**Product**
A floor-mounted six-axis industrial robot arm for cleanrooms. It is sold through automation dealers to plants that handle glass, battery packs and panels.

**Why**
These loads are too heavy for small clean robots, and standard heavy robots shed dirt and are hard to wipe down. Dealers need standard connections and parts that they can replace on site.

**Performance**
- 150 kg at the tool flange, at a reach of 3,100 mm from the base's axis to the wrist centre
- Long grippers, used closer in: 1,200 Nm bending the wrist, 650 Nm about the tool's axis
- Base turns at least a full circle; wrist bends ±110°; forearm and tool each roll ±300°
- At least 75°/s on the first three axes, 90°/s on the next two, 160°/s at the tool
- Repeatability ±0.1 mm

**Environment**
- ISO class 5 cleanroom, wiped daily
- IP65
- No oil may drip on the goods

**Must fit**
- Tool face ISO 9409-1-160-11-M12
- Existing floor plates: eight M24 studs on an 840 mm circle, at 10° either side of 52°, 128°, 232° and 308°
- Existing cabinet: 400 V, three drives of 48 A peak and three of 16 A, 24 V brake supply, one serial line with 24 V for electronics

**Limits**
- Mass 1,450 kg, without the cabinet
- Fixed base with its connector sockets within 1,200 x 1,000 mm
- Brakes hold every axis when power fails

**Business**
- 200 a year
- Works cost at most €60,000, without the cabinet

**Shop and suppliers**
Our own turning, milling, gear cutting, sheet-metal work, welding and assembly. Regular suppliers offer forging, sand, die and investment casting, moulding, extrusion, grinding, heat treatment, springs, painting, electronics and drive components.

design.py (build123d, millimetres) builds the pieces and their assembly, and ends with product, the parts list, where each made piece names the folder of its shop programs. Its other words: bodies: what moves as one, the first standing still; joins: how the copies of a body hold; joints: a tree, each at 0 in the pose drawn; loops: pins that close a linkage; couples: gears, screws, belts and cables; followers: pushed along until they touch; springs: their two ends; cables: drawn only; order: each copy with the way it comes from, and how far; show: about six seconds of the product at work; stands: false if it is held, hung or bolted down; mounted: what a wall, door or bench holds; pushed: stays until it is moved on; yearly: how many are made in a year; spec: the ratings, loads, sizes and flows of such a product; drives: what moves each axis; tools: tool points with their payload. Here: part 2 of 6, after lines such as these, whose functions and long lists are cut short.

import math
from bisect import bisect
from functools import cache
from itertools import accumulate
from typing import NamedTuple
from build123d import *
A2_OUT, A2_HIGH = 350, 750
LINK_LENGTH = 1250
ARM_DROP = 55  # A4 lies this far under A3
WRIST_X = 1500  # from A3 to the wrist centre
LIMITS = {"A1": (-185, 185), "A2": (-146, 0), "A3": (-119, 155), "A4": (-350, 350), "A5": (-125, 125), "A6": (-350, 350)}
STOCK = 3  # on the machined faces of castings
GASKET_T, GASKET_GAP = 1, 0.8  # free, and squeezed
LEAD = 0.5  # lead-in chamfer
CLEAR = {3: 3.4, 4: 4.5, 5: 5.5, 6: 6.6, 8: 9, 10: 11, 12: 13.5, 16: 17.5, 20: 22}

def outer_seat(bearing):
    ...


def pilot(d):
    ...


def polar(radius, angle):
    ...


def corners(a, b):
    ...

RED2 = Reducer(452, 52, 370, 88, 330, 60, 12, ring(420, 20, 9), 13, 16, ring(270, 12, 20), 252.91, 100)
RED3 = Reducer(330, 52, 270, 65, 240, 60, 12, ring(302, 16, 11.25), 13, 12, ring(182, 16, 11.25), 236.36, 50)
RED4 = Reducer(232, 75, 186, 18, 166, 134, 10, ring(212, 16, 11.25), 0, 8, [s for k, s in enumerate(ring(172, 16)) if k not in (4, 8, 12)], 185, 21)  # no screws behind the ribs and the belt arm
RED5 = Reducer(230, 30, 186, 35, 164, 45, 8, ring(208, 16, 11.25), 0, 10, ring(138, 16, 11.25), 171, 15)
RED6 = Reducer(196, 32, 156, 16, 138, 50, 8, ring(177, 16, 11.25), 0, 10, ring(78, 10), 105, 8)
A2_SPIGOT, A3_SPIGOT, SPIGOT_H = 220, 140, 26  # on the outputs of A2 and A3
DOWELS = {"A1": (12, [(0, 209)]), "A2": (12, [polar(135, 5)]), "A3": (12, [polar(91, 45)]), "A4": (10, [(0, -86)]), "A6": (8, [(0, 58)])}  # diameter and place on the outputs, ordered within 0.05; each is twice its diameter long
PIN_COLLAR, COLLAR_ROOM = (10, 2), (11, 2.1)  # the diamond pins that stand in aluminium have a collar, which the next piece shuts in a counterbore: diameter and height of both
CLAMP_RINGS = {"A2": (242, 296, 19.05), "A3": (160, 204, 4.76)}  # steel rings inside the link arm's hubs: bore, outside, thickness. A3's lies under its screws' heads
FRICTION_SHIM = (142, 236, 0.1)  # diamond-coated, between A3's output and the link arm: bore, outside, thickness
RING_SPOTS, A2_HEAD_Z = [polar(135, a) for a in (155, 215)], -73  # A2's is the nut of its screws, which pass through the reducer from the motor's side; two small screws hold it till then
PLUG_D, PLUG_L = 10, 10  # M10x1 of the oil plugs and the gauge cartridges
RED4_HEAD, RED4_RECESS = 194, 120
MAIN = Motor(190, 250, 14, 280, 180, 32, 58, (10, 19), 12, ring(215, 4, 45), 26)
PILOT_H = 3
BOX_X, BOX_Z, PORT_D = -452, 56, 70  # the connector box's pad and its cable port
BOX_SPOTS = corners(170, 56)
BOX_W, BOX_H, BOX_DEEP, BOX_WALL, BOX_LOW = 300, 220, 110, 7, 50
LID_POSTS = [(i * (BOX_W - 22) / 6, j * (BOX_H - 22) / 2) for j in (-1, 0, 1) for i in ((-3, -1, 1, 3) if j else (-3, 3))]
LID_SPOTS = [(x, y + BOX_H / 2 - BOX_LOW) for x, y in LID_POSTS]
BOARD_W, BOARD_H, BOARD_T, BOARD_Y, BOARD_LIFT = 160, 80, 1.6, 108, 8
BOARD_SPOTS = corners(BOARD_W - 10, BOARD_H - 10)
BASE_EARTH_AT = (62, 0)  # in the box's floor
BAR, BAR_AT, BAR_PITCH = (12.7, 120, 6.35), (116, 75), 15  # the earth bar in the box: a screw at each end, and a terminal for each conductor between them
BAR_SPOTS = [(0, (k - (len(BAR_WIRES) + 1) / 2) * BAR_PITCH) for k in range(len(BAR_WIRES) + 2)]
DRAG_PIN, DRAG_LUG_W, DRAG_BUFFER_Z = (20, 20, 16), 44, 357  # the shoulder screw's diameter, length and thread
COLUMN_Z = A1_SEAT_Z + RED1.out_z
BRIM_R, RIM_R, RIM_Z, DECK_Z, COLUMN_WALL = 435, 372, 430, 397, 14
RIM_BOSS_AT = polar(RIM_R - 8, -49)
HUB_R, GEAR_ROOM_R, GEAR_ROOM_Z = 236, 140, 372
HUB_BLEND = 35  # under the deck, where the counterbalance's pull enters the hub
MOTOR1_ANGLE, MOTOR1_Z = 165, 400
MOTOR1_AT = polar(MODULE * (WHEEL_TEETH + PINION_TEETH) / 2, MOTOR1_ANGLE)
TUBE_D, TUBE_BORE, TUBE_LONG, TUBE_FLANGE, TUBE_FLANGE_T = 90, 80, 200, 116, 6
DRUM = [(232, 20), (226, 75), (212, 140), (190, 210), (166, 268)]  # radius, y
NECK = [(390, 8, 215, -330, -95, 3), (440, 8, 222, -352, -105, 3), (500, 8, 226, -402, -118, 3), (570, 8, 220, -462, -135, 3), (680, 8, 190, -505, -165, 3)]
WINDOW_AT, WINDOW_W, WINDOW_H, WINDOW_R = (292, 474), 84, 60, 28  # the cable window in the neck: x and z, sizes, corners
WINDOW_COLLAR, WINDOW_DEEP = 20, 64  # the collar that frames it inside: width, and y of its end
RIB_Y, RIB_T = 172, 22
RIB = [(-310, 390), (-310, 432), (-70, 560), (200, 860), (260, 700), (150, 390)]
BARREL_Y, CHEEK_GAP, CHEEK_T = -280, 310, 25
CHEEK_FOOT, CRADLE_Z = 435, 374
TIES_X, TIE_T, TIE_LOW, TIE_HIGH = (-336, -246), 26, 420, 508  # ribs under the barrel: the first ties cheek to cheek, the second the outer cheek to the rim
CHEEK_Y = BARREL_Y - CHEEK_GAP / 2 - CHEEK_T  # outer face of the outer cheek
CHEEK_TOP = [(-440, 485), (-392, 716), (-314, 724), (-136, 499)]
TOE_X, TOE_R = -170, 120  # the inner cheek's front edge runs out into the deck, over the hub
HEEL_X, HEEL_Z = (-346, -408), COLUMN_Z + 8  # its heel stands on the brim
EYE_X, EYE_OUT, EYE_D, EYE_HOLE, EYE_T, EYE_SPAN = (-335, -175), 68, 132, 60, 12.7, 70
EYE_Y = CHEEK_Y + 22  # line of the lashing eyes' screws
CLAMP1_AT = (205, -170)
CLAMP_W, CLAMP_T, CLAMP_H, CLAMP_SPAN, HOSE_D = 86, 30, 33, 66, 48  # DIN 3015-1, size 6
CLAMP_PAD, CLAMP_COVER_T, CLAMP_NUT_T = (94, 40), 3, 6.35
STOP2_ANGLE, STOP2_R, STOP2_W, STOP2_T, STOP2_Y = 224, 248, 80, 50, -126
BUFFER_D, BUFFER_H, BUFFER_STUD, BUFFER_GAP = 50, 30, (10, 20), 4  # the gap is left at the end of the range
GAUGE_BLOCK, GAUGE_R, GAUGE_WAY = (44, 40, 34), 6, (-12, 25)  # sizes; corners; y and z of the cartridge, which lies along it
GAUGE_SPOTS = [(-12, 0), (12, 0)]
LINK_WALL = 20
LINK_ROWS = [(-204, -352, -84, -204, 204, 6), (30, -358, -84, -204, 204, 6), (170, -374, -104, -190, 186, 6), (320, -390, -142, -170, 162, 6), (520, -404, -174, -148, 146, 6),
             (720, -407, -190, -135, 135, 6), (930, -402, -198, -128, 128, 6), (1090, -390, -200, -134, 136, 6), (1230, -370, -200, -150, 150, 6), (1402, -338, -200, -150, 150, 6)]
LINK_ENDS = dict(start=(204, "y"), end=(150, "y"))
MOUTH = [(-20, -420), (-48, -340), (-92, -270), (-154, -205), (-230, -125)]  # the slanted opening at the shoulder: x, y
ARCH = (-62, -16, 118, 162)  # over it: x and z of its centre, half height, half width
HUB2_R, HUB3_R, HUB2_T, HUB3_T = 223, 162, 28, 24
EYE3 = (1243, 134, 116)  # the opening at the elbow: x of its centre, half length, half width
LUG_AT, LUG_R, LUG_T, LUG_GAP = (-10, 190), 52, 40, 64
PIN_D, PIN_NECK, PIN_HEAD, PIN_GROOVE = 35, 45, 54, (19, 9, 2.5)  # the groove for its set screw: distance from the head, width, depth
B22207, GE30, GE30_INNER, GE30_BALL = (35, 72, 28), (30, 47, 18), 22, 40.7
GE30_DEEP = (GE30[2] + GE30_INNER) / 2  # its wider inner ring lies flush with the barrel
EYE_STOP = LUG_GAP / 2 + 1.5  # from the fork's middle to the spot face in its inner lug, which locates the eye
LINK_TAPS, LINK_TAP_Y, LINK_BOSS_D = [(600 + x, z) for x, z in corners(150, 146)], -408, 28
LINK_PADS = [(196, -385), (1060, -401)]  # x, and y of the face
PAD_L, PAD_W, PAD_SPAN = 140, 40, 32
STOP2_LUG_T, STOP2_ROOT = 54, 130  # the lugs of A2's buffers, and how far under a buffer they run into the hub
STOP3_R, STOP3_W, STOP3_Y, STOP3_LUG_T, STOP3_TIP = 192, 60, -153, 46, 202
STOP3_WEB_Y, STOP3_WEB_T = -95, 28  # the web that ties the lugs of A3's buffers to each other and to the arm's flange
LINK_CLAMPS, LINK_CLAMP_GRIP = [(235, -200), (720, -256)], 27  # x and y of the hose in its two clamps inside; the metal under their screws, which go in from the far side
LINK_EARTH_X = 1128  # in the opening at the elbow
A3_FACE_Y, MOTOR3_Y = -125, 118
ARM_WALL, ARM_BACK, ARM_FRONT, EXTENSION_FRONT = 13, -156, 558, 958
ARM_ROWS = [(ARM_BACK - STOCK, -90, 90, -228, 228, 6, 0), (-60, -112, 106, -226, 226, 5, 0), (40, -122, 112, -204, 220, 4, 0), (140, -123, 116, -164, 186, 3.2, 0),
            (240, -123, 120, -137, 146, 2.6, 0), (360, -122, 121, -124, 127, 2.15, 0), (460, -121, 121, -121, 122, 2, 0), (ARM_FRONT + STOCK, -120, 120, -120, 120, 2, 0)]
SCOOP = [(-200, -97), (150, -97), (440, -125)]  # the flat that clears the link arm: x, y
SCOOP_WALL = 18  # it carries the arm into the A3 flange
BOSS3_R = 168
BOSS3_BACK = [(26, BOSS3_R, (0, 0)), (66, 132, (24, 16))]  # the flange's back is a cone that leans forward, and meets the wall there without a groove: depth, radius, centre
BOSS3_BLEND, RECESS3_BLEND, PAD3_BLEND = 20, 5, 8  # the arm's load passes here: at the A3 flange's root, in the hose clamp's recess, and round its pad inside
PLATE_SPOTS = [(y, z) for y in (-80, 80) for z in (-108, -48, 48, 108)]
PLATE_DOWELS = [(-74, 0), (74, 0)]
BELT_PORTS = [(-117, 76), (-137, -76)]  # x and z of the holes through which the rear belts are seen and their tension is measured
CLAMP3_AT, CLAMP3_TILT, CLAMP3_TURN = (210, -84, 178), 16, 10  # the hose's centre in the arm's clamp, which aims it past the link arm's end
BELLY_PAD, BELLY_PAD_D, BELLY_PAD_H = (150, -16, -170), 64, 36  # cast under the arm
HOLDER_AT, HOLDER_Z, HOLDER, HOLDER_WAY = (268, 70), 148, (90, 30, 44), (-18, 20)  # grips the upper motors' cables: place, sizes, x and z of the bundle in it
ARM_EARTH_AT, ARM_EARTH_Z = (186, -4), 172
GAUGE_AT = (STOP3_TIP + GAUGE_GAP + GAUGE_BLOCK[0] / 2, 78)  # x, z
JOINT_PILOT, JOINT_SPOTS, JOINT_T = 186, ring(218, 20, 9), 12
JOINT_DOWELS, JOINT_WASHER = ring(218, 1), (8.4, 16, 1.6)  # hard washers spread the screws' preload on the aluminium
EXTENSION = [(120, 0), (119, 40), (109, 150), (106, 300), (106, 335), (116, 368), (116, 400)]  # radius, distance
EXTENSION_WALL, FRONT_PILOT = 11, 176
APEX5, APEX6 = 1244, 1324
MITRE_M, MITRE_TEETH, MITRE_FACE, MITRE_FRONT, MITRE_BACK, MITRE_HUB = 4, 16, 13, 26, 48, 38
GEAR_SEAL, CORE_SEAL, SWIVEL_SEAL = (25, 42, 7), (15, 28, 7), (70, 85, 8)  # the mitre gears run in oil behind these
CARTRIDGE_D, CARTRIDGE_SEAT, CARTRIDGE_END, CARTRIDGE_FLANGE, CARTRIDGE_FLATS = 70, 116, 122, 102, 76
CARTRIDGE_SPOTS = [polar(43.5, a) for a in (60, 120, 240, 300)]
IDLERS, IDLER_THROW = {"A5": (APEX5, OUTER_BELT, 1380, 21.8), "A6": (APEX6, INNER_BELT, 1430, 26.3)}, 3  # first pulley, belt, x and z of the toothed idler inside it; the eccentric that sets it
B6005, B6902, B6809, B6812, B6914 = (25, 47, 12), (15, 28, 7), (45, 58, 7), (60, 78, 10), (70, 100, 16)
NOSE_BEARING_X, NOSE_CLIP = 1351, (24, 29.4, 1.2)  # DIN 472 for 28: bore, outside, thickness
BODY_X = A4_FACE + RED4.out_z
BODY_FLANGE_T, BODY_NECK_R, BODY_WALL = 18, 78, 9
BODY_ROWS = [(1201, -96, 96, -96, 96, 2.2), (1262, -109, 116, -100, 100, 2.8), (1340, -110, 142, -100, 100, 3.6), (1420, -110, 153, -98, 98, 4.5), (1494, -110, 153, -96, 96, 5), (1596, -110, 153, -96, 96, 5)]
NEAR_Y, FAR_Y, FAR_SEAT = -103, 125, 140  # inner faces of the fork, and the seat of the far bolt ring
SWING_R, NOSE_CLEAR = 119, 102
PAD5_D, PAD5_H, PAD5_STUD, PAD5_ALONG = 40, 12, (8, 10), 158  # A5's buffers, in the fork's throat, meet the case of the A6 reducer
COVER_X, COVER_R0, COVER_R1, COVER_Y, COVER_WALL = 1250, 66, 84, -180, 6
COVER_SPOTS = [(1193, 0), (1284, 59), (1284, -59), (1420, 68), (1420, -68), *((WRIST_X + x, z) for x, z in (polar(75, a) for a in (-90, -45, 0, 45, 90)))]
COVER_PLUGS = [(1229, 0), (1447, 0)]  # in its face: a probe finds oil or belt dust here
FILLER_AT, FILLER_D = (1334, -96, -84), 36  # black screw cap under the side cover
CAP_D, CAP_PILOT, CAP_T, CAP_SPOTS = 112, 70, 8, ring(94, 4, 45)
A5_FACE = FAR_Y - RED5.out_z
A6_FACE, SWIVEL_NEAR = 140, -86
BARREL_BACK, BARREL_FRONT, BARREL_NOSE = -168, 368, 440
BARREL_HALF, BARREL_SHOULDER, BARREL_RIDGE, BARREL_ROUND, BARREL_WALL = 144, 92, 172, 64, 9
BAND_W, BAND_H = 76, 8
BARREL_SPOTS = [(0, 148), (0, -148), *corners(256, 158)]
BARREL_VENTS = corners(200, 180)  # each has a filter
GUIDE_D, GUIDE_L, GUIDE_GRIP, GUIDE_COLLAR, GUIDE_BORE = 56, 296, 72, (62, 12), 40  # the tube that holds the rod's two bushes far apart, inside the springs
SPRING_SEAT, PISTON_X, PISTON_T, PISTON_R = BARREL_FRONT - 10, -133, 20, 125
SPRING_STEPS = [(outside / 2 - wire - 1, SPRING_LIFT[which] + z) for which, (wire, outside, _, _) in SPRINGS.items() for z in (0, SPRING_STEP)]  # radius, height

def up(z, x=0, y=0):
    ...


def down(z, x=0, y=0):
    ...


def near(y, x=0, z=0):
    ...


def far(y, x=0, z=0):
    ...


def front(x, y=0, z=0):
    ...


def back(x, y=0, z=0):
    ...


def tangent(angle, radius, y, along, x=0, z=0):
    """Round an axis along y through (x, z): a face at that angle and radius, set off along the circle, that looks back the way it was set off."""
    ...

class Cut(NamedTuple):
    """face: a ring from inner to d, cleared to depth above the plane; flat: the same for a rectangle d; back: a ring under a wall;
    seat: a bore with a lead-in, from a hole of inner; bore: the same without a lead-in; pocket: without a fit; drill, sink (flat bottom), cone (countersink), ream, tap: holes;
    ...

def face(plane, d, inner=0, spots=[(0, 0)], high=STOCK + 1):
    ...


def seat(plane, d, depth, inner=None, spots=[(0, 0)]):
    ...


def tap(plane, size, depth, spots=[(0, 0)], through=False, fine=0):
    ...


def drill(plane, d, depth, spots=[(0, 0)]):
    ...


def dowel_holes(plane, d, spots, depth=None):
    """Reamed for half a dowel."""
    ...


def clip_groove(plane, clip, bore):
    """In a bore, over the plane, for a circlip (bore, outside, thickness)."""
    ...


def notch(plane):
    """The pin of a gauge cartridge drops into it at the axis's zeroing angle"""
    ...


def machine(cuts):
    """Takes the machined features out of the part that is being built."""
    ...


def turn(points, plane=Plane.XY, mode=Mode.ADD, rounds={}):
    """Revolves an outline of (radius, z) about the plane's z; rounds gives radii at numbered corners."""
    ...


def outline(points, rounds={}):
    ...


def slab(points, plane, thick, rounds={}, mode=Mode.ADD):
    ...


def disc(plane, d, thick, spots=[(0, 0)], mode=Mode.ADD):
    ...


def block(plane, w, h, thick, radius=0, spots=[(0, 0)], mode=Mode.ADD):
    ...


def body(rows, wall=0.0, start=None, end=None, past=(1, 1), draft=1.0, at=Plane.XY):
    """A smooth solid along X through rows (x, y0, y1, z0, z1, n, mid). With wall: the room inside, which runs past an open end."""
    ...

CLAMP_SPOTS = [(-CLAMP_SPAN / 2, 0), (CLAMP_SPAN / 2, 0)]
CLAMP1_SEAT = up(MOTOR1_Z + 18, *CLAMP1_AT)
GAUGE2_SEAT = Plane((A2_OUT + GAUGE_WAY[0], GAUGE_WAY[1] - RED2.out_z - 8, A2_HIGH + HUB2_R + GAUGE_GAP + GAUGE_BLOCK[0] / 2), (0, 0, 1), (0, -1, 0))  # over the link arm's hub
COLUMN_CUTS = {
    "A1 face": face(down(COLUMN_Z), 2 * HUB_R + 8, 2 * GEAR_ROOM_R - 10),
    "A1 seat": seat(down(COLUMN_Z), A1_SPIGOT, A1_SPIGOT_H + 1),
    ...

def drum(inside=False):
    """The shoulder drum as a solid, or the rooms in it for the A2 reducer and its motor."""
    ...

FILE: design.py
@cache
def column_casting():
    upright = Plane((0, 0, 0), (0, 0, 1), (-1, 0, 0))
    inner_y, deck_under, tub = 2 * BARREL_Y - CHEEK_Y, DECK_Z - COLUMN_WALL, RIM_R - COLUMN_WALL
    tie = [(BARREL_Y, TIE_LOW), (CHEEK_Y + CHEEK_T - 4, TIE_HIGH), (CHEEK_Y + CHEEK_T - 4, CHEEK_FOOT + 12), (CHEEK_Y + 54, CHEEK_FOOT + 12), (BARREL_Y - 42, deck_under + 3),
           (inner_y - CHEEK_T + 4, deck_under + 3), (inner_y - CHEEK_T + 4, TIE_HIGH)]
    with BuildPart() as cradle:  # under the counterbalance
        slab([(CHEEK_Y + 1, CHEEK_FOOT + 3), (CHEEK_Y + 54, CHEEK_FOOT + 3), (BARREL_Y - 44, CRADLE_Z), (inner_y - 1, CRADLE_Z), (inner_y - 1, CRADLE_Z + 18), (BARREL_Y - 38, CRADLE_Z + 18),
              (CHEEK_Y + 56, CHEEK_FOOT + 24), (CHEEK_Y + 1, CHEEK_FOOT + 24)], front(-420), 300, {2: 30, 5: 16, 6: 12})
        slab([(-20, CHEEK_FOOT + 3), (-20, 499), (14, 499), (150, RIM_Z + 4), (300, RIM_Z - 1), (300, COLUMN_Z + 8), (215, COLUMN_Z + 8), (34, CHEEK_FOOT + 3)],
             Plane((-148, CHEEK_Y + 22, 0), (*polar(1, 21), 0), (*polar(1, -69), 0)), 22, {2: 30, 3: 120})
        slab(tie, front(TIES_X[1]), TIE_T, {0: 70})
        disc(up(CRADLE_Z - 50), 2 * tub + 8, 200, mode=Mode.SUBTRACT)
    with BuildPart() as hollow:  # in the neck, for the A2 motor's cables
        add(body(NECK, COLUMN_WALL + 2, past=(-10, -30), at=upright))
        disc(far(-20, A2_OUT, A2_HIGH), 2 * DRUM[0][0] - 4, 140, mode=Mode.SUBTRACT)
        block(far(0, *WINDOW_AT), WINDOW_W + 2 * WINDOW_COLLAR, WINDOW_H + 2 * WINDOW_COLLAR, WINDOW_DEEP, WINDOW_R + WINDOW_COLLAR, mode=Mode.SUBTRACT)
    with BuildPart() as column:
        turn([(TUBE_D / 2 - STOCK, GEAR_ROOM_Z), (GEAR_ROOM_R, GEAR_ROOM_Z), (GEAR_ROOM_R + 2, COLUMN_Z - STOCK), (HUB_R, COLUMN_Z - STOCK), (HUB_R + 4, deck_under), (tub, deck_under), (tub + 2, COLUMN_Z),
              (BRIM_R, COLUMN_Z), (BRIM_R, COLUMN_Z + 13), (RIM_R + 3, COLUMN_Z + 17), (RIM_R, RIM_Z), (tub, RIM_Z), (tub - 2, DECK_Z), (TUBE_FLANGE / 2 + 8, DECK_Z), (TUBE_FLANGE / 2 + 2, MOTOR1_Z + STOCK),
              (TUBE_D / 2 - STOCK, MOTOR1_Z + STOCK)], rounds={1: 5, 4: HUB_BLEND, 5: 8, 7: 4, 8: 6, 9: 14, 10: 6, 11: 6, 12: 10})
        add(drum())
        add(body(NECK, at=upright))
        slab(RIB, near(RIB_Y + RIB_T), RIB_T, {1: 20, 2: 400})
        add(cradle.part)
        slab(tie, front(TIES_X[0]), TIE_T, {0: 70})
        slab([(-440, CHEEK_FOOT + 2), *CHEEK_TOP, (-120, CHEEK_FOOT + 2)], near(CHEEK_Y + CHEEK_T), CHEEK_T, {1: 100, 2: 30, 3: 30})
        slab([(-424, CRADLE_Z + 1), *CHEEK_TOP[:3], (-215, 540), (TOE_X, DECK_Z - 1), (TOE_X + TOE_R, DECK_Z - 1), (TOE_X + TOE_R, deck_under + 2), (-335, deck_under + 2), (HEEL_X[0], CRADLE_Z),
              *((x, HEEL_Z) for x in HEEL_X)], near(inner_y), CHEEK_T, {1: 100, 2: 30, 3: 30, 5: TOE_R})
        block(up(CHEEK_FOOT, y=EYE_Y), 104, 38, 8, 8, [(x, 0) for x in EYE_X])
        block(up(deck_under + 2, *MOTOR1_AT), MAIN.square, MAIN.square, MOTOR1_Z + STOCK - deck_under - 2, 20)
        disc(up(GEAR_ROOM_Z + 1, *MOTOR1_AT), 34, 14, MAIN.spots)
        block(up(deck_under + 2, *CLAMP1_AT), *CLAMP_PAD, CLAMP1_SEAT.origin.Z - deck_under - 2, 8)
        disc(up(COLUMN_Z + 12, *RIM_BOSS_AT), 46, RIM_Z - COLUMN_Z - 13)  # boss on the rim
        stop = tangent(STOP2_ANGLE, STOP2_R, -40, STOP2_W / 2, A2_OUT, A2_HIGH)
        block(stop, STOP2_T, 224, STOP2_W, 6, [(RED2.flange_d / 2 + 3 + STOP2_T / 2 - STOP2_R, 0)])
        slab([(-HUB_R + 4, COLUMN_Z), (-tub - 4, COLUMN_Z), (-tub - 4, deck_under + 2), (-HUB_R + 4, deck_under + 2)], near(DRAG_LUG_W / 2), DRAG_LUG_W)  # lug for the drag stop
        low, high, y = RED2.flange_d / 2 + 3, GAUGE2_SEAT.origin.Z - A2_HIGH + GAUGE_BLOCK[0] / 2, GAUGE2_SEAT.origin.Y
        slab([(y, low), (y, high), (y + 24, high), (110, low - 11), (4, low - 11), (4, low)], front(GAUGE2_SEAT.origin.X - GAUGE_BLOCK[1] / 2, z=A2_HIGH), GAUGE_BLOCK[1], {2: 20})  # pad for the gauge block
        add([drum(True), hollow.part], mode=Mode.SUBTRACT)
        disc(up(COLUMN_Z - 9, *MOTOR1_AT), 76, 90, mode=Mode.SUBTRACT)  # for the A1 pinion
        block(far(0, *WINDOW_AT), WINDOW_W, WINDOW_H, WINDOW_DEEP, WINDOW_R, mode=Mode.SUBTRACT)
    return column.part


def make_rotating_column():
    with BuildPart() as column:
        add(column_casting())
        machine(COLUMN_CUTS)
    return column.part


# ================================================================ link arm
HUB2_Y, HUB3_Y = -RED2.out_z, A3_FACE_Y - RED3.out_z
HUB2, HUB3 = far(HUB2_Y), far(HUB3_Y - FRICTION_SHIM[2], LINK_LENGTH)
LUG_FACE = near(BARREL_Y - LUG_GAP / 2 - LUG_T + 2, *LUG_AT)
LINK_CLAMP_SEATS = [Plane((x, y + CLAMP_H, 0), (0, 0, 1), (0, -1, 0)) for x, y in LINK_CLAMPS]
EYE_STOP_DEEP = BARREL_Y + EYE_STOP - LUG_FACE.origin.Y
BUFFER2_SEATS = [tangent(STOP2_ANGLE + end, STOP2_R, STOP2_Y, way * (STOP2_W / 2 + BUFFER_GAP + BUFFER_H)) for end, way in zip(LIMITS["A2"], (-1, 1))]
LINK_CUTS = {
    "A2 face": face(HUB2, RED2.out_d + 16, A2_SPIGOT - 10),
    "A2 seat": seat(HUB2, A2_SPIGOT, HUB2_T + STOCK + 1),
    "A2 holes": drill(HUB2, CLEAR[16], HUB2_T + STOCK + 1, [(x, -z) for x, z in RED2.out_spots]),
    "A2 dowel": dowel_holes(HUB2, DOWELS["A2"][0], [(x, -z) for x, z in DOWELS["A2"][1]]),
    "A2 heads": Cut("back", near(HUB2_Y - HUB2_T), CLAMP_RINGS["A2"][1] + 4, STOCK + 1, inner=A2_SPIGOT - 10),
    "ring screws": tap(near(HUB2_Y - HUB2_T), 5, 13, RING_SPOTS),
    "A3 face": face(HUB3, RED3.out_d + 16, A3_SPIGOT - 10),
    "A3 seat": seat(HUB3, A3_SPIGOT, HUB3_T + STOCK + 1),
    "A3 holes": drill(HUB3, CLEAR[12], HUB3_T + STOCK + 1, RED3.out_spots),
    "A3 heads": Cut("back", near(HUB3_Y - HUB3_T, LINK_LENGTH), CLAMP_RINGS["A3"][1] + 4, STOCK + 1, inner=A3_SPIGOT - 10),
    "A3 dowel": dowel_holes(HUB3, DOWELS["A3"][0], [(x, -z) for x, z in DOWELS["A3"][1]]),
    "A2 notch": notch(front(HUB2_R, HUB2_Y - 8)),
    "A3 notch": notch(front(LINK_LENGTH + STOP3_TIP, A3_FACE_Y - GAUGE_WAY[1], GAUGE_AT[1] + GAUGE_WAY[0] - ARM_DROP)),
    "earth screw": tap(near(HUB3_Y - HUB3_T - STOCK, LINK_EARTH_X), 5, 10),
    "pin lock": tap(up(LUG_AT[1] + LUG_R, LUG_AT[0], LUG_FACE.origin.Y + PIN_GROOVE[0]), 8, LUG_R - PIN_NECK / 2 + 2, through=True),
    "pin spot face": face(LUG_FACE, PIN_HEAD + 2),
    "pin seat": Cut("bore", LUG_FACE.offset(-EYE_STOP_DEEP), PIN_D, 2 * LUG_T + LUG_GAP - 8 - EYE_STOP_DEEP),
    "neck seat": seat(LUG_FACE, PIN_NECK, EYE_STOP_DEEP, 0),
    "side holes": tap(near(LINK_TAP_Y), 12, 32, LINK_TAPS, True),
    "far side holes": drill(near(-216), 8, 44, LINK_TAPS),
    **{f"clamp holes {k}": drill(plane.reverse().offset(LINK_CLAMP_GRIP), CLEAR[6], LINK_CLAMP_GRIP + 3, CLAMP_SPOTS) for k, plane in enumerate(LINK_CLAMP_SEATS, 1)},
    **{f"pad holes {k}": tap(near(y, x), 8, 14, [(0, -PAD_SPAN / 2), (0, PAD_SPAN / 2)]) for k, (x, y) in enumerate(LINK_PADS, 1)},
    **{f"buffer hole {k}": tap(plane, BUFFER_STUD[0], BUFFER_STUD[1] + 2) for k, plane in enumerate(BUFFER2_SEATS, 1)},
}


@cache
def link_casting():
    lug_y = BARREL_Y - LUG_GAP / 2 - LUG_T
    with BuildPart() as mouth:
        with BuildSketch(Plane.XY):
            with BuildLine():
                Spline(*MOUTH)
                Polyline(MOUTH[-1], (MOUTH[-1][0], MOUTH[0][1]), MOUTH[0])
            make_face()
        extrude(amount=260, both=True)
        with BuildSketch(near(-190, *ARCH[:2])):
            Ellipse(*ARCH[2:])
        extrude(amount=240)
    with BuildPart() as link:
        add(body(LINK_ROWS, **LINK_ENDS))
        for plane, pad, r, slim in ((near(HUB2_Y), RED2.out_d / 2 + 3, HUB2_R, 186), (near(HUB3_Y, LINK_LENGTH), RED3.out_d / 2 + 3, HUB3_R, 128)):
            turn([(0, -STOCK), (pad, -STOCK), (pad + 2, 2), (r, 2), (r, 16), (slim, 66), (0, 66)], plane, rounds={3: 4, 4: 14})
        for x, y in LINK_PADS:
            block(far(y, x), PAD_W, PAD_L, 22, 10)
        for x, z in LINK_TAPS:
            disc(far(LINK_TAP_Y, x, z), LINK_BOSS_D, 12)
        for plane in BUFFER2_SEATS:
            slab([(-STOP2_ROOT, 0), (BUFFER_D / 2, 0), (BUFFER_D / 2, -32), (-63, -80), (-STOP2_ROOT, -80)], Plane(plane.origin, plane.x_dir, -plane.y_dir).offset(-STOP2_LUG_T / 2), STOP2_LUG_T, {2: 14, 3: 60})
        slab([(-63, -262), (-12, -240), (0, -200), (0, -136), (-34, -136), (-34, -192), (-63, -192)], up(-STOP3_W / 2, LINK_LENGTH + STOP3_TIP), STOP3_W, {1: 30, 2: 60})
        add(body(LINK_ROWS, LINK_WALL, **LINK_ENDS), mode=Mode.SUBTRACT)
        add(mouth.part, mode=Mode.SUBTRACT)
        for plane, high in zip(LINK_CLAMP_SEATS, (38, 22)):
            block(plane.reverse(), *CLAMP_PAD, high, 8)
            disc(plane.reverse().offset(LINK_CLAMP_GRIP), 14, 30, CLAMP_SPOTS, Mode.SUBTRACT)
        with BuildSketch(far(lug_y)):
            with Locations((LUG_AT[0], -LUG_AT[1])):
                Circle(LUG_R)
            Polygon((LUG_AT[0] + 12, -LUG_AT[1] - LUG_R + 1.5), (LUG_AT[0] + 20, -LUG_AT[1] + LUG_R - 4), (190, -128), (190, -168), align=None)
        extrude(amount=2 * LUG_T + LUG_GAP)
        slab([(-230, 60), (-60, 122), (36, 132), (60, 176), (130, 206), (130, 300), (-230, 300)], near(BARREL_Y + LUG_GAP / 2), LUG_GAP, {2: 30, 3: 40}, Mode.SUBTRACT)  # the rod's way
        disc(near(HUB2_Y - HUB2_T - STOCK), 356, 60, mode=Mode.SUBTRACT)
        with BuildSketch(near(HUB3_Y - HUB3_T - STOCK, EYE3[0])):
            Ellipse(EYE3[2], EYE3[1], rotation=90)
        extrude(amount=220, mode=Mode.SUBTRACT)
        disc(near(HUB2_Y + 9), A2_SPIGOT - 2 * STOCK, 50, mode=Mode.SUBTRACT)
        disc(near(HUB3_Y + 9, LINK_LENGTH), A3_SPIGOT - 2 * STOCK, 50, mode=Mode.SUBTRACT)
    return link.part


def make_link_arm():
    with BuildPart() as link:
        add(link_casting())
        machine(LINK_CUTS)
    return link.part


# ================================================================ arm housing
A3_FACE, MOTOR3_SEAT = near(A3_FACE_Y, 0, ARM_DROP), far(MOTOR3_Y, 0, ARM_DROP)
CLAMP3_SEAT, HOLDER_SEAT = Plane(Pos(CLAMP3_AT) * Rot(CLAMP3_TILT, 0, CLAMP3_TURN)).offset(-CLAMP_H), up(HOLDER_Z, *HOLDER_AT)
HOLDER_SPOTS = [(12, 0), (34, 0)]
ARM_EARTH_SEAT = up(ARM_EARTH_Z, *ARM_EARTH_AT)
GAUGE_SEAT = near(A3_FACE_Y, *GAUGE_AT)
BUFFER3_SEATS = [tangent(end, STOP3_R, STOP3_Y, way * (STOP3_W / 2 + BUFFER_GAP + BUFFER_H), 0, ARM_DROP) for end, way in zip(LIMITS["A3"], (-1, 1))]
ARM_CUTS = {
    "A3 face": face(A3_FACE, RED3.flange_d + 4, RED3.pilot_d - 10),
    "A3 seat": seat(A3_FACE, RED3.pilot_d, RED3.pilot_l + 3),
    "A3 screws": tap(A3_FACE, 12, 24, RED3.case_spots),
    "gauge screws": tap(GAUGE_SEAT, 6, 12, GAUGE_SPOTS),
    "motor face": face(MOTOR3_SEAT, MAIN.corner_d + 10, 80),
    "motor seat": seat(MOTOR3_SEAT, MAIN.pilot_d, PILOT_H + 1, 86),
    "motor screws": tap(MOTOR3_SEAT, 12, 21, MAIN.spots),
    "rear face": Cut("flat", back(ARM_BACK), (186, 500), STOCK + 1),
    "plate screws": tap(back(ARM_BACK), 8, 20, [(y, -z) for y, z in PLATE_SPOTS]),
    "plate dowels": dowel_holes(back(ARM_BACK), 8, PLATE_DOWELS),
    "belt ports": tap(far(MOTOR3_Y), 16, 16, [(x, -z) for x, z in BELT_PORTS], True),
    "belt sights": drill(far(MOTOR3_Y), 14, MOTOR3_Y - 48, [(x, -z) for x, z in BELT_PORTS]),
    "stud holes": drill(back(ARM_BACK), 8, 28, corners(124, 56)),  # to hold the casting on the mill
    "front face": face(front(ARM_FRONT), 248, JOINT_PILOT - 10),
    "front seat": seat(front(ARM_FRONT), JOINT_PILOT, 30),
    "front screws": tap(front(ARM_FRONT), 8, 20, JOINT_SPOTS),
    "front dowel": dowel_holes(front(ARM_FRONT), 8, JOINT_DOWELS),
    "clamp screws": tap(CLAMP3_SEAT, 6, 16, CLAMP_SPOTS),
    "holder screws": tap(HOLDER_SEAT, 5, 12, HOLDER_SPOTS),
    "earth screw": tap(ARM_EARTH_SEAT, 5, 10),
    **{f"buffer hole {k}": tap(plane, BUFFER_STUD[0], BUFFER_STUD[1] + 2) for k, plane in enumerate(BUFFER3_SEATS, 1)},
}


def scoop(wall=0, mode=Mode.SUBTRACT):
    slab([*((x, y + wall) for x, y in SCOOP), (SCOOP[-1][0], -160), (SCOOP[0][0], -160)], up(-300), 600, mode=mode)


@cache
def arm_casting():
    belly = up(BELLY_PAD[2], *BELLY_PAD[:2])
    with BuildPart() as side:  # the flat wall's inside, and the pad behind the hose clamp
        block(CLAMP3_SEAT.offset(-24), CLAMP_PAD[0] + 32, CLAMP_PAD[1] + 32, 76, 18)
        fillet(side.faces().filter_by(CLAMP3_SEAT).edges(), 2 * PAD3_BLEND)
        scoop(SCOOP_WALL, Mode.ADD)
        fillet(side.edges(Select.NEW), PAD3_BLEND)
    with BuildPart() as room:
        add(body(ARM_ROWS, ARM_WALL, past=(-31, -31)))
        add(side.part, mode=Mode.SUBTRACT)
        disc(A3_FACE.offset(-34), 2 * BOSS3_R - 4, 40, mode=Mode.SUBTRACT)
        disc(MOTOR3_SEAT.offset(-31), MAIN.corner_d - 4, 40, mode=Mode.SUBTRACT)
    with BuildPart() as flat:  # the scoop leaves a blend round the A3 flange
        scoop(mode=Mode.ADD)
        root = A3_FACE_Y - SCOOP[0][1] - 0.5
        turn([(0, 40), (BOSS3_R - 0.5, 40), (BOSS3_R - 0.5, root), (BOSS3_R + 30, root), (0, root - 10)], A3_FACE, Mode.SUBTRACT, rounds={2: BOSS3_BLEND})
    with BuildPart() as flange:
        for deep, r, centre in BOSS3_BACK:
            with BuildSketch(A3_FACE.offset(-deep)), Locations(centre):
                Circle(r)
        loft()
        rim = BOSS3_BACK[0][0]
        turn([(0, STOCK), (BOSS3_R - 2, STOCK), (BOSS3_R, 0), (BOSS3_R, -rim), (0, -rim)], A3_FACE)
    with BuildPart() as recess:
        block(CLAMP3_SEAT, CLAMP_PAD[0] + 12, CLAMP_PAD[1] + 12, 60, 8)
        fillet(recess.faces().filter_by(CLAMP3_SEAT).edges(), RECESS3_BLEND)
    with BuildPart() as arm:
        add(body(ARM_ROWS))
        add(flat.part, mode=Mode.SUBTRACT)
        add(flange.part)
        turn([(0, STOCK), (MAIN.corner_d / 2 + 1, STOCK), (MAIN.corner_d / 2 + 8, -38), (0, -38)], MOTOR3_SEAT)
        block(CLAMP3_SEAT.offset(-90), *CLAMP_PAD, 90, 8)
        add(recess.part, mode=Mode.SUBTRACT)
        disc(HOLDER_SEAT.offset(-60), 20, 60, HOLDER_SPOTS)
        disc(far(MOTOR3_Y - 38), FILLER_D, 38, [(x, -z) for x, z in BELT_PORTS])
        disc(ARM_EARTH_SEAT.offset(-16), 14, 16)
        turn([(0, 0), (BELLY_PAD_D / 2, 0), (BELLY_PAD_D / 2 + 8, BELLY_PAD_H), (0, BELLY_PAD_H)], belly, rounds={1: 6})
        block(GAUGE_SEAT.offset(-45), *GAUGE_BLOCK[:2], 45, 8)
        for plane in BUFFER3_SEATS:  # lugs for the buffers
            way = plane.y_dir.Y
            slab([(-25, -25 * way), (25, -25 * way), (25, 44 * way), (-40, 56 * way), (-40, 30 * way), (-25, 30 * way)], plane.offset(-STOP3_LUG_T), STOP3_LUG_T, {1: 8, 2: 14})
        toe = BOSS3_R - 8 - STOP3_R, STOP3_W / 2 + BUFFER_GAP + BUFFER_H
        web = [plane.from_local_coords((u, 0, v)) for plane, way in zip(BUFFER3_SEATS, (1, -1)) for u, v in (toe, (10, -1), (10, 1 - STOP3_LUG_T))[::way]]
        slab([(0, ARM_DROP), *((p.X, p.Z) for p in web)], near(STOP3_WEB_Y), STOP3_WEB_T)
        add(room.part, mode=Mode.SUBTRACT)
        turn([(0, ARM_WALL), (BELLY_PAD_D / 2 - ARM_WALL, ARM_WALL), (BELLY_PAD_D / 2, BELLY_PAD_H + ARM_WALL), (0, BELLY_PAD_H + ARM_WALL)], belly, Mode.SUBTRACT, rounds={1: 6})  # the pad is cored to the wall's thickness
        block(front(ARM_BACK - 9), 104, 400, 50, 48, mode=Mode.SUBTRACT)  # the pulleys pass here
        disc(front(ARM_FRONT - 40), JOINT_PILOT - 2 * STOCK, 50, mode=Mode.SUBTRACT)
        disc(A3_FACE.offset(-RED3.pilot_l - 6), RED3.pilot_d - 2 * STOCK, 90, mode=Mode.SUBTRACT)
        disc(MOTOR3_SEAT.offset(-50), 86, 60, mode=Mode.SUBTRACT)
    return arm.part


def make_arm_housing():
    with BuildPart() as arm:
        add(arm_casting())
        machine(ARM_CUTS)
    return arm.part


# ================================================================ arm extension, along z
EXTENSION_L = EXTENSION_FRONT - ARM_FRONT
GROOVE = (100.5, JOINT_T, JOINT_T + 9)  # for the screws' washers and heads: radius, from, to
FLUTE_END = 96  # a straight ball-ended driver passes along a flute at 10 degrees
EXTENSION_CUTS = {
    "rear face": face(down(0), 250, pilot(JOINT_PILOT), high=9 + STOCK),
    "spigot end": face(down(-8), JOINT_PILOT + 4, 150),
    "rear holes": drill(down(0), CLEAR[8], JOINT_T + 2, JOINT_SPOTS),
    "collar room": Cut("sink", down(0), *COLLAR_ROOM, JOINT_DOWELS),
    "rear dowel": dowel_holes(down(0), 8, JOINT_DOWELS),
    "heads": Cut("back", up(GROOVE[1]), 250, GROOVE[2] - GROOVE[1], inner=2 * GROOVE[0]),
    "front face": face(up(EXTENSION_L), 240, FRONT_PILOT - 10),
    "front seat": seat(up(EXTENSION_L), FRONT_PILOT, 9),
    "front screws": tap(up(EXTENSION_L), 10, 26, RED4.case_spots),
}


@cache
def extension_casting():
    (r0, _), *middle, (r1, z1) = EXTENSION
    bore = FRONT_PILOT / 2 - STOCK
    with BuildPart() as tube:
        turn([(JOINT_PILOT / 2 + STOCK, -8 - STOCK), (JOINT_PILOT / 2 + STOCK, -STOCK), (r0, -STOCK), *middle, (r1, z1 + STOCK), (bore, z1 + STOCK), (bore, z1 - 32),
              *((r - EXTENSION_WALL, z) for r, z in middle[-3:0:-1]), (GROOVE[0] + 3, 86), (GROOVE[0] - 8, 58), (GROOVE[0] - 9, 16), (JOINT_PILOT / 2 - 10, 6), (JOINT_PILOT / 2 - 10, -8 - STOCK)], rounds={3: 200, 4: 900, 6: 30, 7: 30})
        for k in range(len(JOINT_SPOTS)):  # a flute for each screw
            across = Plane.XZ.rotated((0, 0, 360 * (k + 0.5) / len(JOINT_SPOTS))).offset(-7.5)
            slab([(GROOVE[0] + 0.5, GROOVE[1] + 4), (GROOVE[0] + 0.5, 52), (r0 + 2, FLUTE_END), (r0 + 2, GROOVE[1] + 4)], across, 15, {1: 10}, Mode.SUBTRACT)
    return tube.part


def make_arm_extension():
    with BuildPart() as tube:
        add(extension_casting())
        machine(EXTENSION_CUTS)
    return tube.part


# ================================================================ wrist body
SIDE = near(-CARTRIDGE_SEAT)
APEXES = [(APEX5, 0), (APEX6, 0), (WRIST_X, 0)]

INPUT_SEAT, RING_SEAT = back(APEX5 - CARTRIDGE_SEAT), far(FAR_SEAT, WRIST_X)
FILLER_SEAT = Plane(FILLER_AT, (1, 0, 0), (0, *polar(1, 230)))
PAD5_SEATS = [Plane((WRIST_X, 0, 0), (0, 1, 0), (x, 0, side * z)).offset(-RED6.flange_d / 2 - 1 - PAD5_H) for x, z in [polar(1, LIMITS["A5"][1] - 90)] for side in (1, -1)]
PAD5_SEATS = [Plane(plane.origin + plane.y_dir * side * PAD5_ALONG, plane.x_dir, plane.z_dir) for plane, side in zip(PAD5_SEATS, (1, -1))]
IDLER_SCREWS = [(x + IDLER_THROW, z) for _, _, x, z in IDLERS.values()]
BODY_CUTS = {
    "filler": tap(FILLER_SEAT, 16, 44, through=True),
    "rear face": face(back(BODY_X), 204, pilot(RED4_RECESS), high=21),
    "spigot end": face(INPUT_SEAT, RED4_RECESS + 4, CARTRIDGE_D - 10),
    "input seat": seat(INPUT_SEAT, CARTRIDGE_D, 56),
    "input screws": tap(INPUT_SEAT, 5, 12, CARTRIDGE_SPOTS),
    "rear holes": drill(back(BODY_X), CLEAR[8], BODY_FLANGE_T + 4, RED4.out_spots),
    "rear dowel": dowel_holes(back(BODY_X), DOWELS["A4"][0], [(y, -z) for y, z in DOWELS["A4"][1]]),
    "heads": Cut("back", front(BODY_X + BODY_FLANGE_T), 204, 9, inner=2 * BODY_NECK_R + 1),
    "side face": Cut("flat", SIDE, (460, 190), STOCK + 1, [(1385, 0)]),
    "side seats": seat(SIDE, CARTRIDGE_D, CARTRIDGE_SEAT - MITRE_BACK + 1, spots=APEXES),
    "side screws": tap(SIDE, 5, 12, [(a + x, z) for a, _ in APEXES for x, z in CARTRIDGE_SPOTS]),
    "cover screws": tap(SIDE, 5, 9, COVER_SPOTS),
    "idler screws": tap(SIDE, 8, CARTRIDGE_SEAT + NEAR_Y + 2, IDLER_SCREWS, True),
    **{f"buffer hole {k}": tap(plane, PAD5_STUD[0], PAD5_STUD[1] + 0.5) for k, plane in enumerate(PAD5_SEATS, 1)},
    "ring seat": Cut("pocket", RING_SEAT.offset(14), 164, 14, inner=158),
    "cap seat": seat(RING_SEAT, CAP_PILOT, FAR_SEAT - FAR_Y + STOCK + 1),
    "ring holes": drill(RING_SEAT, CLEAR[10], FAR_SEAT - FAR_Y + STOCK + 1, RED5.out_spots),
    "cap screws": tap(RING_SEAT, 5, 9.5, CAP_SPOTS),
    "reducer face": Cut("back", near(FAR_Y, WRIST_X), 168, STOCK + 1, inner=CAP_PILOT - 10),
    "nose spot face": Cut("sink", front(WRIST_X - SWING_R + 3), 36, 3),
    "nose seat": seat(front(WRIST_X - SWING_R), outer_seat(B6902), WRIST_X - SWING_R - NOSE_BEARING_X, 0),
    "nose groove": clip_groove(front(NOSE_BEARING_X + B6902[2]), NOSE_CLIP, B6902[1]),
}


def cover_outline(less=0.0):
    """The side cover, and the arm under it, in x and z."""
    r0, r1 = COVER_R0 - less, COVER_R1 - less
    angle = 90 + math.degrees(math.asin((r1 - r0) / (WRIST_X - COVER_X)))
    (x0, z0), (x1, z1) = polar(r0, angle), polar(r1, angle)
    with BuildSketch() as sketch:
        with BuildLine():
            Line((COVER_X + x0, z0), (WRIST_X + x1, z1))
            ThreePointArc((WRIST_X + x1, z1), (WRIST_X + r1, 0), (WRIST_X + x1, -z1))
            Line((WRIST_X + x1, -z1), (COVER_X + x0, -z0))
            ThreePointArc((COVER_X + x0, -z0), (COVER_X - r0, 0), (COVER_X + x0, z0))
        make_face()
    return sketch.sketch


def swing_room(more=0.0):
    """What the swivel housing sweeps between the fork's arms."""
    limit, reach = LIMITS["A5"][1], 300
    with BuildPart() as room:
        slab([(0, 0), polar(reach, limit), (reach, reach), (reach, -reach), polar(reach, -limit)], near(FAR_Y + 2 + more, WRIST_X), FAR_Y + 2 - NEAR_Y + 2 * more)
        disc(near(FAR_Y + 2 + more, WRIST_X), 2 * (SWING_R + more), FAR_Y + 2 - NEAR_Y + 2 * more)
        for angle in (limit, -limit):
            x, z = polar(1, angle)
            disc(Plane((WRIST_X, 0, 0), (0, 1, 0), (x, 0, z)), 2 * (NOSE_CLEAR + more), reach - 20)
    return room.part


@cache
def wrist_casting():
    flange = BODY_X + BODY_FLANGE_T + STOCK
    with BuildPart() as room:
        add(body(BODY_ROWS[:4], BODY_WALL, past=(-BODY_WALL, -40)))
        add(swing_room(BODY_WALL), mode=Mode.SUBTRACT)
        block(near(-78, 1290), 240, 240, 50, mode=Mode.SUBTRACT)
        disc(front(NOSE_BEARING_X - 4), 40, 40, mode=Mode.SUBTRACT)
        for plane in PAD5_SEATS:
            turn([(0, 10), (PAD5_D / 2 + 8, 10), (PAD5_D / 2 + 8, -5), (10, -20), (0, -20)], plane, Mode.SUBTRACT)
        turn([(0, 1180), (BODY_NECK_R - 14, 1180), (BODY_NECK_R - 12, 1216), (0, 1216)], front(0))
    with BuildPart() as wrist:
        add(body(BODY_ROWS, end=(96, "y")))
        block(near(NEAR_Y + 1, 1520), 240, 240, 40, mode=Mode.SUBTRACT)
        turn([(0, INPUT_SEAT.origin.X - STOCK), (RED4_RECESS / 2 + STOCK, INPUT_SEAT.origin.X - STOCK), (RED4_RECESS / 2 + STOCK, BODY_X - STOCK), (RED4_HEAD / 2 + 1, BODY_X - STOCK),
              (RED4_HEAD / 2 + 1, flange), (BODY_NECK_R, flange), (BODY_NECK_R, 1210), (0, 1210)], front(0))
        block(up(-97, 1186), 44, 34, 194, 8)  # ribs over and under the neck
        block(near(8 - BODY_NECK_R, 1199), 24, 34, 30, 8)  # and one behind the belt arm, through which the neck is fed
        extrude(near(NEAR_Y + 6) * cover_outline(), CARTRIDGE_SEAT + STOCK + NEAR_Y + 6, dir=(0, -1, 0))
        disc(FILLER_SEAT.offset(-20), FILLER_D + 2, 20)
        add(swing_room(), mode=Mode.SUBTRACT)
        turn([(0, 0), (70, 0), (58, 16), (0, 16)], far(NEAR_Y - 1, WRIST_X))
        disc(far(FAR_Y - STOCK, WRIST_X), 164, 8)
        add(room.part, mode=Mode.SUBTRACT)
        disc(front(INPUT_SEAT.origin.X - 9), CARTRIDGE_D - 2 * STOCK, 70, mode=Mode.SUBTRACT)
        disc(SIDE.offset(-72), CARTRIDGE_D - 2 * STOCK, 80, APEXES, Mode.SUBTRACT)
        disc(RING_SEAT.offset(-30), CAP_PILOT - 2 * STOCK, 50, mode=Mode.SUBTRACT)
        disc(front(NOSE_BEARING_X - 9), 23, 50, mode=Mode.SUBTRACT)
        for plane in PAD5_SEATS:
            disc(plane, PAD5_D + 4, PAD5_H + 4, mode=Mode.SUBTRACT)
    return wrist.part


def make_wrist_body():
    with BuildPart() as wrist:
        add(wrist_casting())
        machine(BODY_CUTS)
    return wrist.part


# ================================================================ side cover
COVER_SCREW_SEAT, COVER_JOINT, COVER_POST_D = 48, -CARTRIDGE_SEAT - GASKET_GAP, 15
COVER_CUTS = {
    "joint face": Cut("flat", far(COVER_JOINT), (460, 190), STOCK + 1, [(1385, 0)]),
    "holes": drill(far(COVER_JOINT), CLEAR[5], COVER_SCREW_SEAT + 2, COVER_SPOTS),
    "counterbores": Cut("sink", near(COVER_Y), 9.5, -COVER_Y - CARTRIDGE_SEAT - COVER_SCREW_SEAT, COVER_SPOTS),
    "plug holes": tap(near(COVER_Y), 8, 7, COVER_PLUGS, True),
}


@cache
def cover_casting():
    joint = near(COVER_JOINT + STOCK)
    deep = COVER_JOINT + STOCK - COVER_Y
    with BuildPart() as room:
        extrude(joint.offset(-1) * cover_outline(COVER_WALL), deep + 1 - 5, dir=(0, -1, 0))
        fillet(room.edges().group_by(Axis.Y)[0], 18)
        disc(joint.offset(-2), COVER_POST_D, deep + 2, COVER_SPOTS, Mode.SUBTRACT)
    with BuildPart() as cover:
        extrude(joint * cover_outline(), deep, dir=(0, -1, 0))
        fillet(cover.edges().group_by(Axis.Y)[0], 23)
        add(room.part, mode=Mode.SUBTRACT)
    return cover.part


def make_side_cover():
    with BuildPart() as cover:
        add(cover_casting())
        machine(COVER_CUTS)
    return cover.part


# ================================================================ swivel housing, about the wrist centre
SWIVEL_FILLER = Plane((0, -20, -100), (1, 0, 0), (0, *polar(1, 247)))
SWIVEL_CUTS = {
    "A5 face": face(far(A5_FACE), RED5.flange_d + 4, RED5.pilot_d - 10, high=30),
    "A5 seat": seat(far(A5_FACE), RED5.pilot_d, RED5.pilot_l + 1),
    "A5 screws": tap(far(A5_FACE), 8, 22.5, RED5.case_spots),
    "near face": face(near(SWIVEL_NEAR), 148, 72, high=20),
    "bearing seat": seat(near(SWIVEL_NEAR), outer_seat(B6914), B6914[2], SWIVEL_SEAL[1] - 2 * STOCK),
    "seal seat": seat(near(SWIVEL_NEAR + B6914[2]), SWIVEL_SEAL[1], SWIVEL_SEAL[2] + 5),
    "filler": tap(SWIVEL_FILLER, PLUG_D, 16, through=True, fine=1),
    "A6 face": face(front(A6_FACE), RED6.flange_d + 8, RED6.pilot_d - 10),
    "A6 seat": seat(front(A6_FACE), RED6.pilot_d, A6_FACE - CARTRIDGE_SEAT, CARTRIDGE_D - 2 * STOCK),
    "cartridge seat": seat(front(CARTRIDGE_SEAT), CARTRIDGE_D, 30),
    "cartridge screws": tap(front(CARTRIDGE_SEAT), 5, 12, [(y, x) for x, y in CARTRIDGE_SPOTS]),
    "A6 screws": tap(front(A6_FACE), 8, 20.5, RED6.case_spots),
}


@cache
def swivel_casting():
    hub, nose, neck = RED5.flange_d / 2, RED6.flange_d / 2, SWIVEL_SEAL[1] / 2 - STOCK
    with BuildPart() as swivel:
        turn([(0, SWIVEL_NEAR - STOCK), (66, SWIVEL_NEAR - STOCK), (88, -50), (hub - 2, 10), (hub, 48), (hub, A5_FACE + STOCK), (0, A5_FACE + STOCK)], far(0), rounds={1: 8, 2: 90, 3: 90})
        turn([(0, 0), (70, 0), (nose - 6, 96), (nose, 118), (nose, A6_FACE + STOCK), (0, A6_FACE + STOCK)], front(0), rounds={3: 30})
        turn([(0, SWIVEL_NEAR - 9), (neck, SWIVEL_NEAR - 9), (neck, -62), (68, -58), (78, -42), (hub - 16, 14), (hub - 14, 42), (RED5.pilot_d / 2 - STOCK, 52), (RED5.pilot_d / 2 - STOCK, A5_FACE + 40),
              (0, A5_FACE + 40)], far(0), Mode.SUBTRACT)
        turn([(0, 10), (58, 10), (nose - 22, 80), (46, 92), (CARTRIDGE_D / 2 - STOCK, 92), (CARTRIDGE_D / 2 - STOCK, CARTRIDGE_SEAT + STOCK), (RED6.pilot_d / 2 - STOCK, CARTRIDGE_SEAT + STOCK),
              (RED6.pilot_d / 2 - STOCK, A6_FACE + 9), (0, A6_FACE + 9)], front(0), Mode.SUBTRACT)
        turn([(neck, -74), (neck + 16, -74), (neck + 10, -58), (neck, -58)], far(0))  # collar for the seal
    return swivel.part


def make_swivel_housing():
    with BuildPart() as swivel:
        add(swivel_casting())
        machine(SWIVEL_CUTS)
    return swivel.part


# ================================================================ counterbalance barrel
BAND_Y, GUIDE_X = CHEEK_GAP / 2 - 2, BARREL_NOSE - GUIDE_GRIP
BOSS_BACK = BAND_Y - 26  # inner face of the trunnion bosses
BARREL_CUTS = {
    "rear face": Cut("flat", Plane((BARREL_BACK, 0, 0), (0, 0, 1), (-1, 0, 0)), (2 * BARREL_RIDGE + 4, 2 * BARREL_HALF + 4), STOCK + 1),
    "lid screws": tap(back(BARREL_BACK), 6, 12, BARREL_SPOTS),
    "vents": tap(front(BARREL_FRONT), 8, BARREL_FRONT - SPRING_SEAT + 2, BARREL_VENTS, True),
    "nose face": face(front(BARREL_NOSE), 110),
    "guide seat": seat(front(BARREL_NOSE), GUIDE_D, GUIDE_GRIP + 6),
    "collar seat": seat(front(BARREL_NOSE), GUIDE_COLLAR[0] + 0.5, GUIDE_COLLAR[1], GUIDE_D),
    **{f"{side} {name}": cut for side, plane in (("near", near(-BAND_Y)), ("far", far(BAND_Y))) for name, cut in (
        ("face", face(plane, 84)), ("seat", seat(plane, outer_seat(GE30), GE30_DEEP, 0)), ("relief", Cut("sink", plane.offset(-GE30_DEEP), 42, 3)))},
}


def barrel_outline(more=0.0):
    half, ridge = BARREL_HALF + more, BARREL_RIDGE + more * 1.15
    shoulder = BARREL_SHOULDER + more * 0.6
    return outline([(half, shoulder), (0, ridge), (-half, shoulder), (-half, -shoulder), (0, -ridge), (half, -shoulder)], dict.fromkeys(range(6), BARREL_ROUND + more))


@cache
def barrel_casting():
    rear = BARREL_BACK - STOCK
    with BuildPart() as groove:  # cores the band to the wall's thickness
        extrude(front(0) * barrel_outline(BAND_H - BARREL_WALL), BAND_W / 2, both=True)
        chamfer(groove.faces().filter_by(Axis.X).edges(), BARREL_WALL)
    with BuildPart() as room:
        extrude(front(rear - 1) * barrel_outline(-BARREL_WALL), SPRING_SEAT - rear + 1, dir=(1, 0, 0))
        add(groove.part)
        disc(front(rear - 2), 20, 26, BARREL_SPOTS, Mode.SUBTRACT)
        for plane in (near(-BOSS_BACK), far(BOSS_BACK)):
            disc(plane, 76, 20, mode=Mode.SUBTRACT)
        turn([(22, SPRING_SEAT + 1), (SPRING_STEPS[0][0], SPRING_SEAT + 1), *((r, SPRING_SEAT - z) for r, z in SPRING_STEPS[1:]), (22, SPRING_SEAT - SPRING_STEPS[-1][1])], front(0), Mode.SUBTRACT)
    with BuildPart() as barrel:
        extrude(front(rear) * barrel_outline(), BARREL_FRONT - rear, dir=(1, 0, 0))
        fillet(barrel.edges().group_by(Axis.X)[-1], 10)
        extrude(front(-BAND_W / 2) * barrel_outline(BAND_H), BAND_W, dir=(1, 0, 0))
        disc(far(-BAND_Y - STOCK), 72, 2 * (BAND_Y + STOCK))
        turn([(0, BARREL_FRONT - 2), (128, BARREL_FRONT - 2), (44, BARREL_NOSE + STOCK), (0, BARREL_NOSE + STOCK)], front(0))
        add(room.part, mode=Mode.SUBTRACT)
        boss, top = SPRING_STEPS[-1]
        turn([(0, SPRING_SEAT - top - 1), (boss - 12, SPRING_SEAT - top - 1), (boss - 16, GUIDE_X - 5), (GUIDE_D / 2 - STOCK, GUIDE_X - 1), (GUIDE_D / 2 - STOCK, BARREL_NOSE + 9), (0, BARREL_NOSE + 9)], front(0), Mode.SUBTRACT)
    return barrel.part


def make_barrel():
    with BuildPart() as barrel:
        add(barrel_casting())
        machine(BARREL_CUTS)
    return barrel.part


# ================================================================ connector box: z from the base's pad outward, y up
BOX_RIM = up(BOX_DEEP)
BOARD_SEAT, BAR_SEAT = up(BOX_WALL + BOARD_LIFT, y=BOARD_Y), up(BOX_WALL + BOARD_LIFT + 5, *BAR_AT)
BAR_ENDS = [BAR_SPOTS[0], BAR_SPOTS[-1]]
BOX_CUTS = {
    "back face": Cut("flat", down(0), (230, 110), STOCK + 1),
    "holes": drill(down(0), CLEAR[8], BOX_WALL + 1, BOX_SPOTS),
    "earth hole": drill(down(0), CLEAR[5], BOX_WALL + 1, [BASE_EARTH_AT]),
    "port": seat(down(0), PORT_D, BOX_WALL + 1),
    "rim": Cut("flat", BOX_RIM, (BOX_W + 30, BOX_H + 30), STOCK + 1, [(0, BOX_H / 2 - BOX_LOW)]),
    "lid screws": tap(BOX_RIM, 5, 12, LID_SPOTS),
    "board screws": tap(BOARD_SEAT, 3, 7.5, BOARD_SPOTS),
    "bar faces": face(BAR_SEAT, 18, spots=BAR_ENDS),
    "bar screws": tap(BAR_SEAT, 5, 11, BAR_ENDS),
}


def box_mouth():
    with BuildSketch() as sketch:
        RectangleRounded(BOX_W - 2 * BOX_WALL, BOX_H - 2 * BOX_WALL, 6)
        with Locations(*((x + math.copysign(1, x), y + math.copysign(bool(y), y)) for x, y in LID_POSTS)):
            RectangleRounded(18, 18, 7, mode=Mode.SUBTRACT)
    return sketch.sketch


@cache
def box_casting():
    middle = BOX_H / 2 - BOX_LOW
    with BuildPart() as box:
        with BuildSketch(up(BOX_DEEP + STOCK, y=middle)):
            RectangleRounded(BOX_W, BOX_H, 14)
        extrude(amount=-(BOX_DEEP + STOCK - 2), taper=1.5)
        block(up(-STOCK), 204, 84, 6, 10)
        extrude(up(BOX_WALL, y=middle) * box_mouth(), BOX_DEEP + STOCK - BOX_WALL, dir=(0, 0, 1), mode=Mode.SUBTRACT)
        disc(BOARD_SEAT.offset(-BOARD_LIFT - 1), 9, BOARD_LIFT + 1, BOARD_SPOTS)
        disc(up(BOX_WALL - 1, *BAR_AT), 12, BAR_SEAT.origin.Z - BOX_WALL + 3, BAR_ENDS)
        disc(up(-9), PORT_D - 2 * STOCK, 20, mode=Mode.SUBTRACT)
    return box.part


def make_connector_box():
    with BuildPart() as box:
        add(box_casting())
        machine(BOX_CUTS)
    return box.part


# ================================================================ turned pieces: outlines of (radius, z)
def eased(points, size=LEAD):
    """The outline with a chamfer on each outside square corner."""
    way = math.copysign(1, sum(a[0] * b[1] - b[0] * a[1] for a, b in zip(points, points[1:] + points[:1])))
    out = []
    for a, p, b in zip(points[-1:] + points, points, points[1:] + points[:1]):
        u, v = Vector(a) - Vector(p), Vector(b) - Vector(p)
        if p[0] and abs(u.dot(v)) < 1e-6 and way * v.cross(u).Z > 0 and min(u.length, v.length) > 2.2 * size:
            out += [tuple(Vector(p) + w.normalized() * size)[:2] for w in (u, v)]
        else:
            out.append(p)
    return out


def keyway(key, z0, z1):
    """Broached through a hub, toward +x; key is its width and its height over the axis."""
    block(up(z0 - 1, (key[1] + 0.3) / 2), key[1] + 0.3, key[0] + 0.04, z1 - z0 + 2, mode=Mode.SUBTRACT)


def key_seat(d, z, key):
    """A closed P9 seat for a parallel key (width, height, length, depth in the shaft) on the +x side of a shaft."""
    return Cut("slot", Plane((d / 2, 0, z), (0, 0, 1), (1, 0, 0)), (key[2], key[0] - 0.02), key[3])
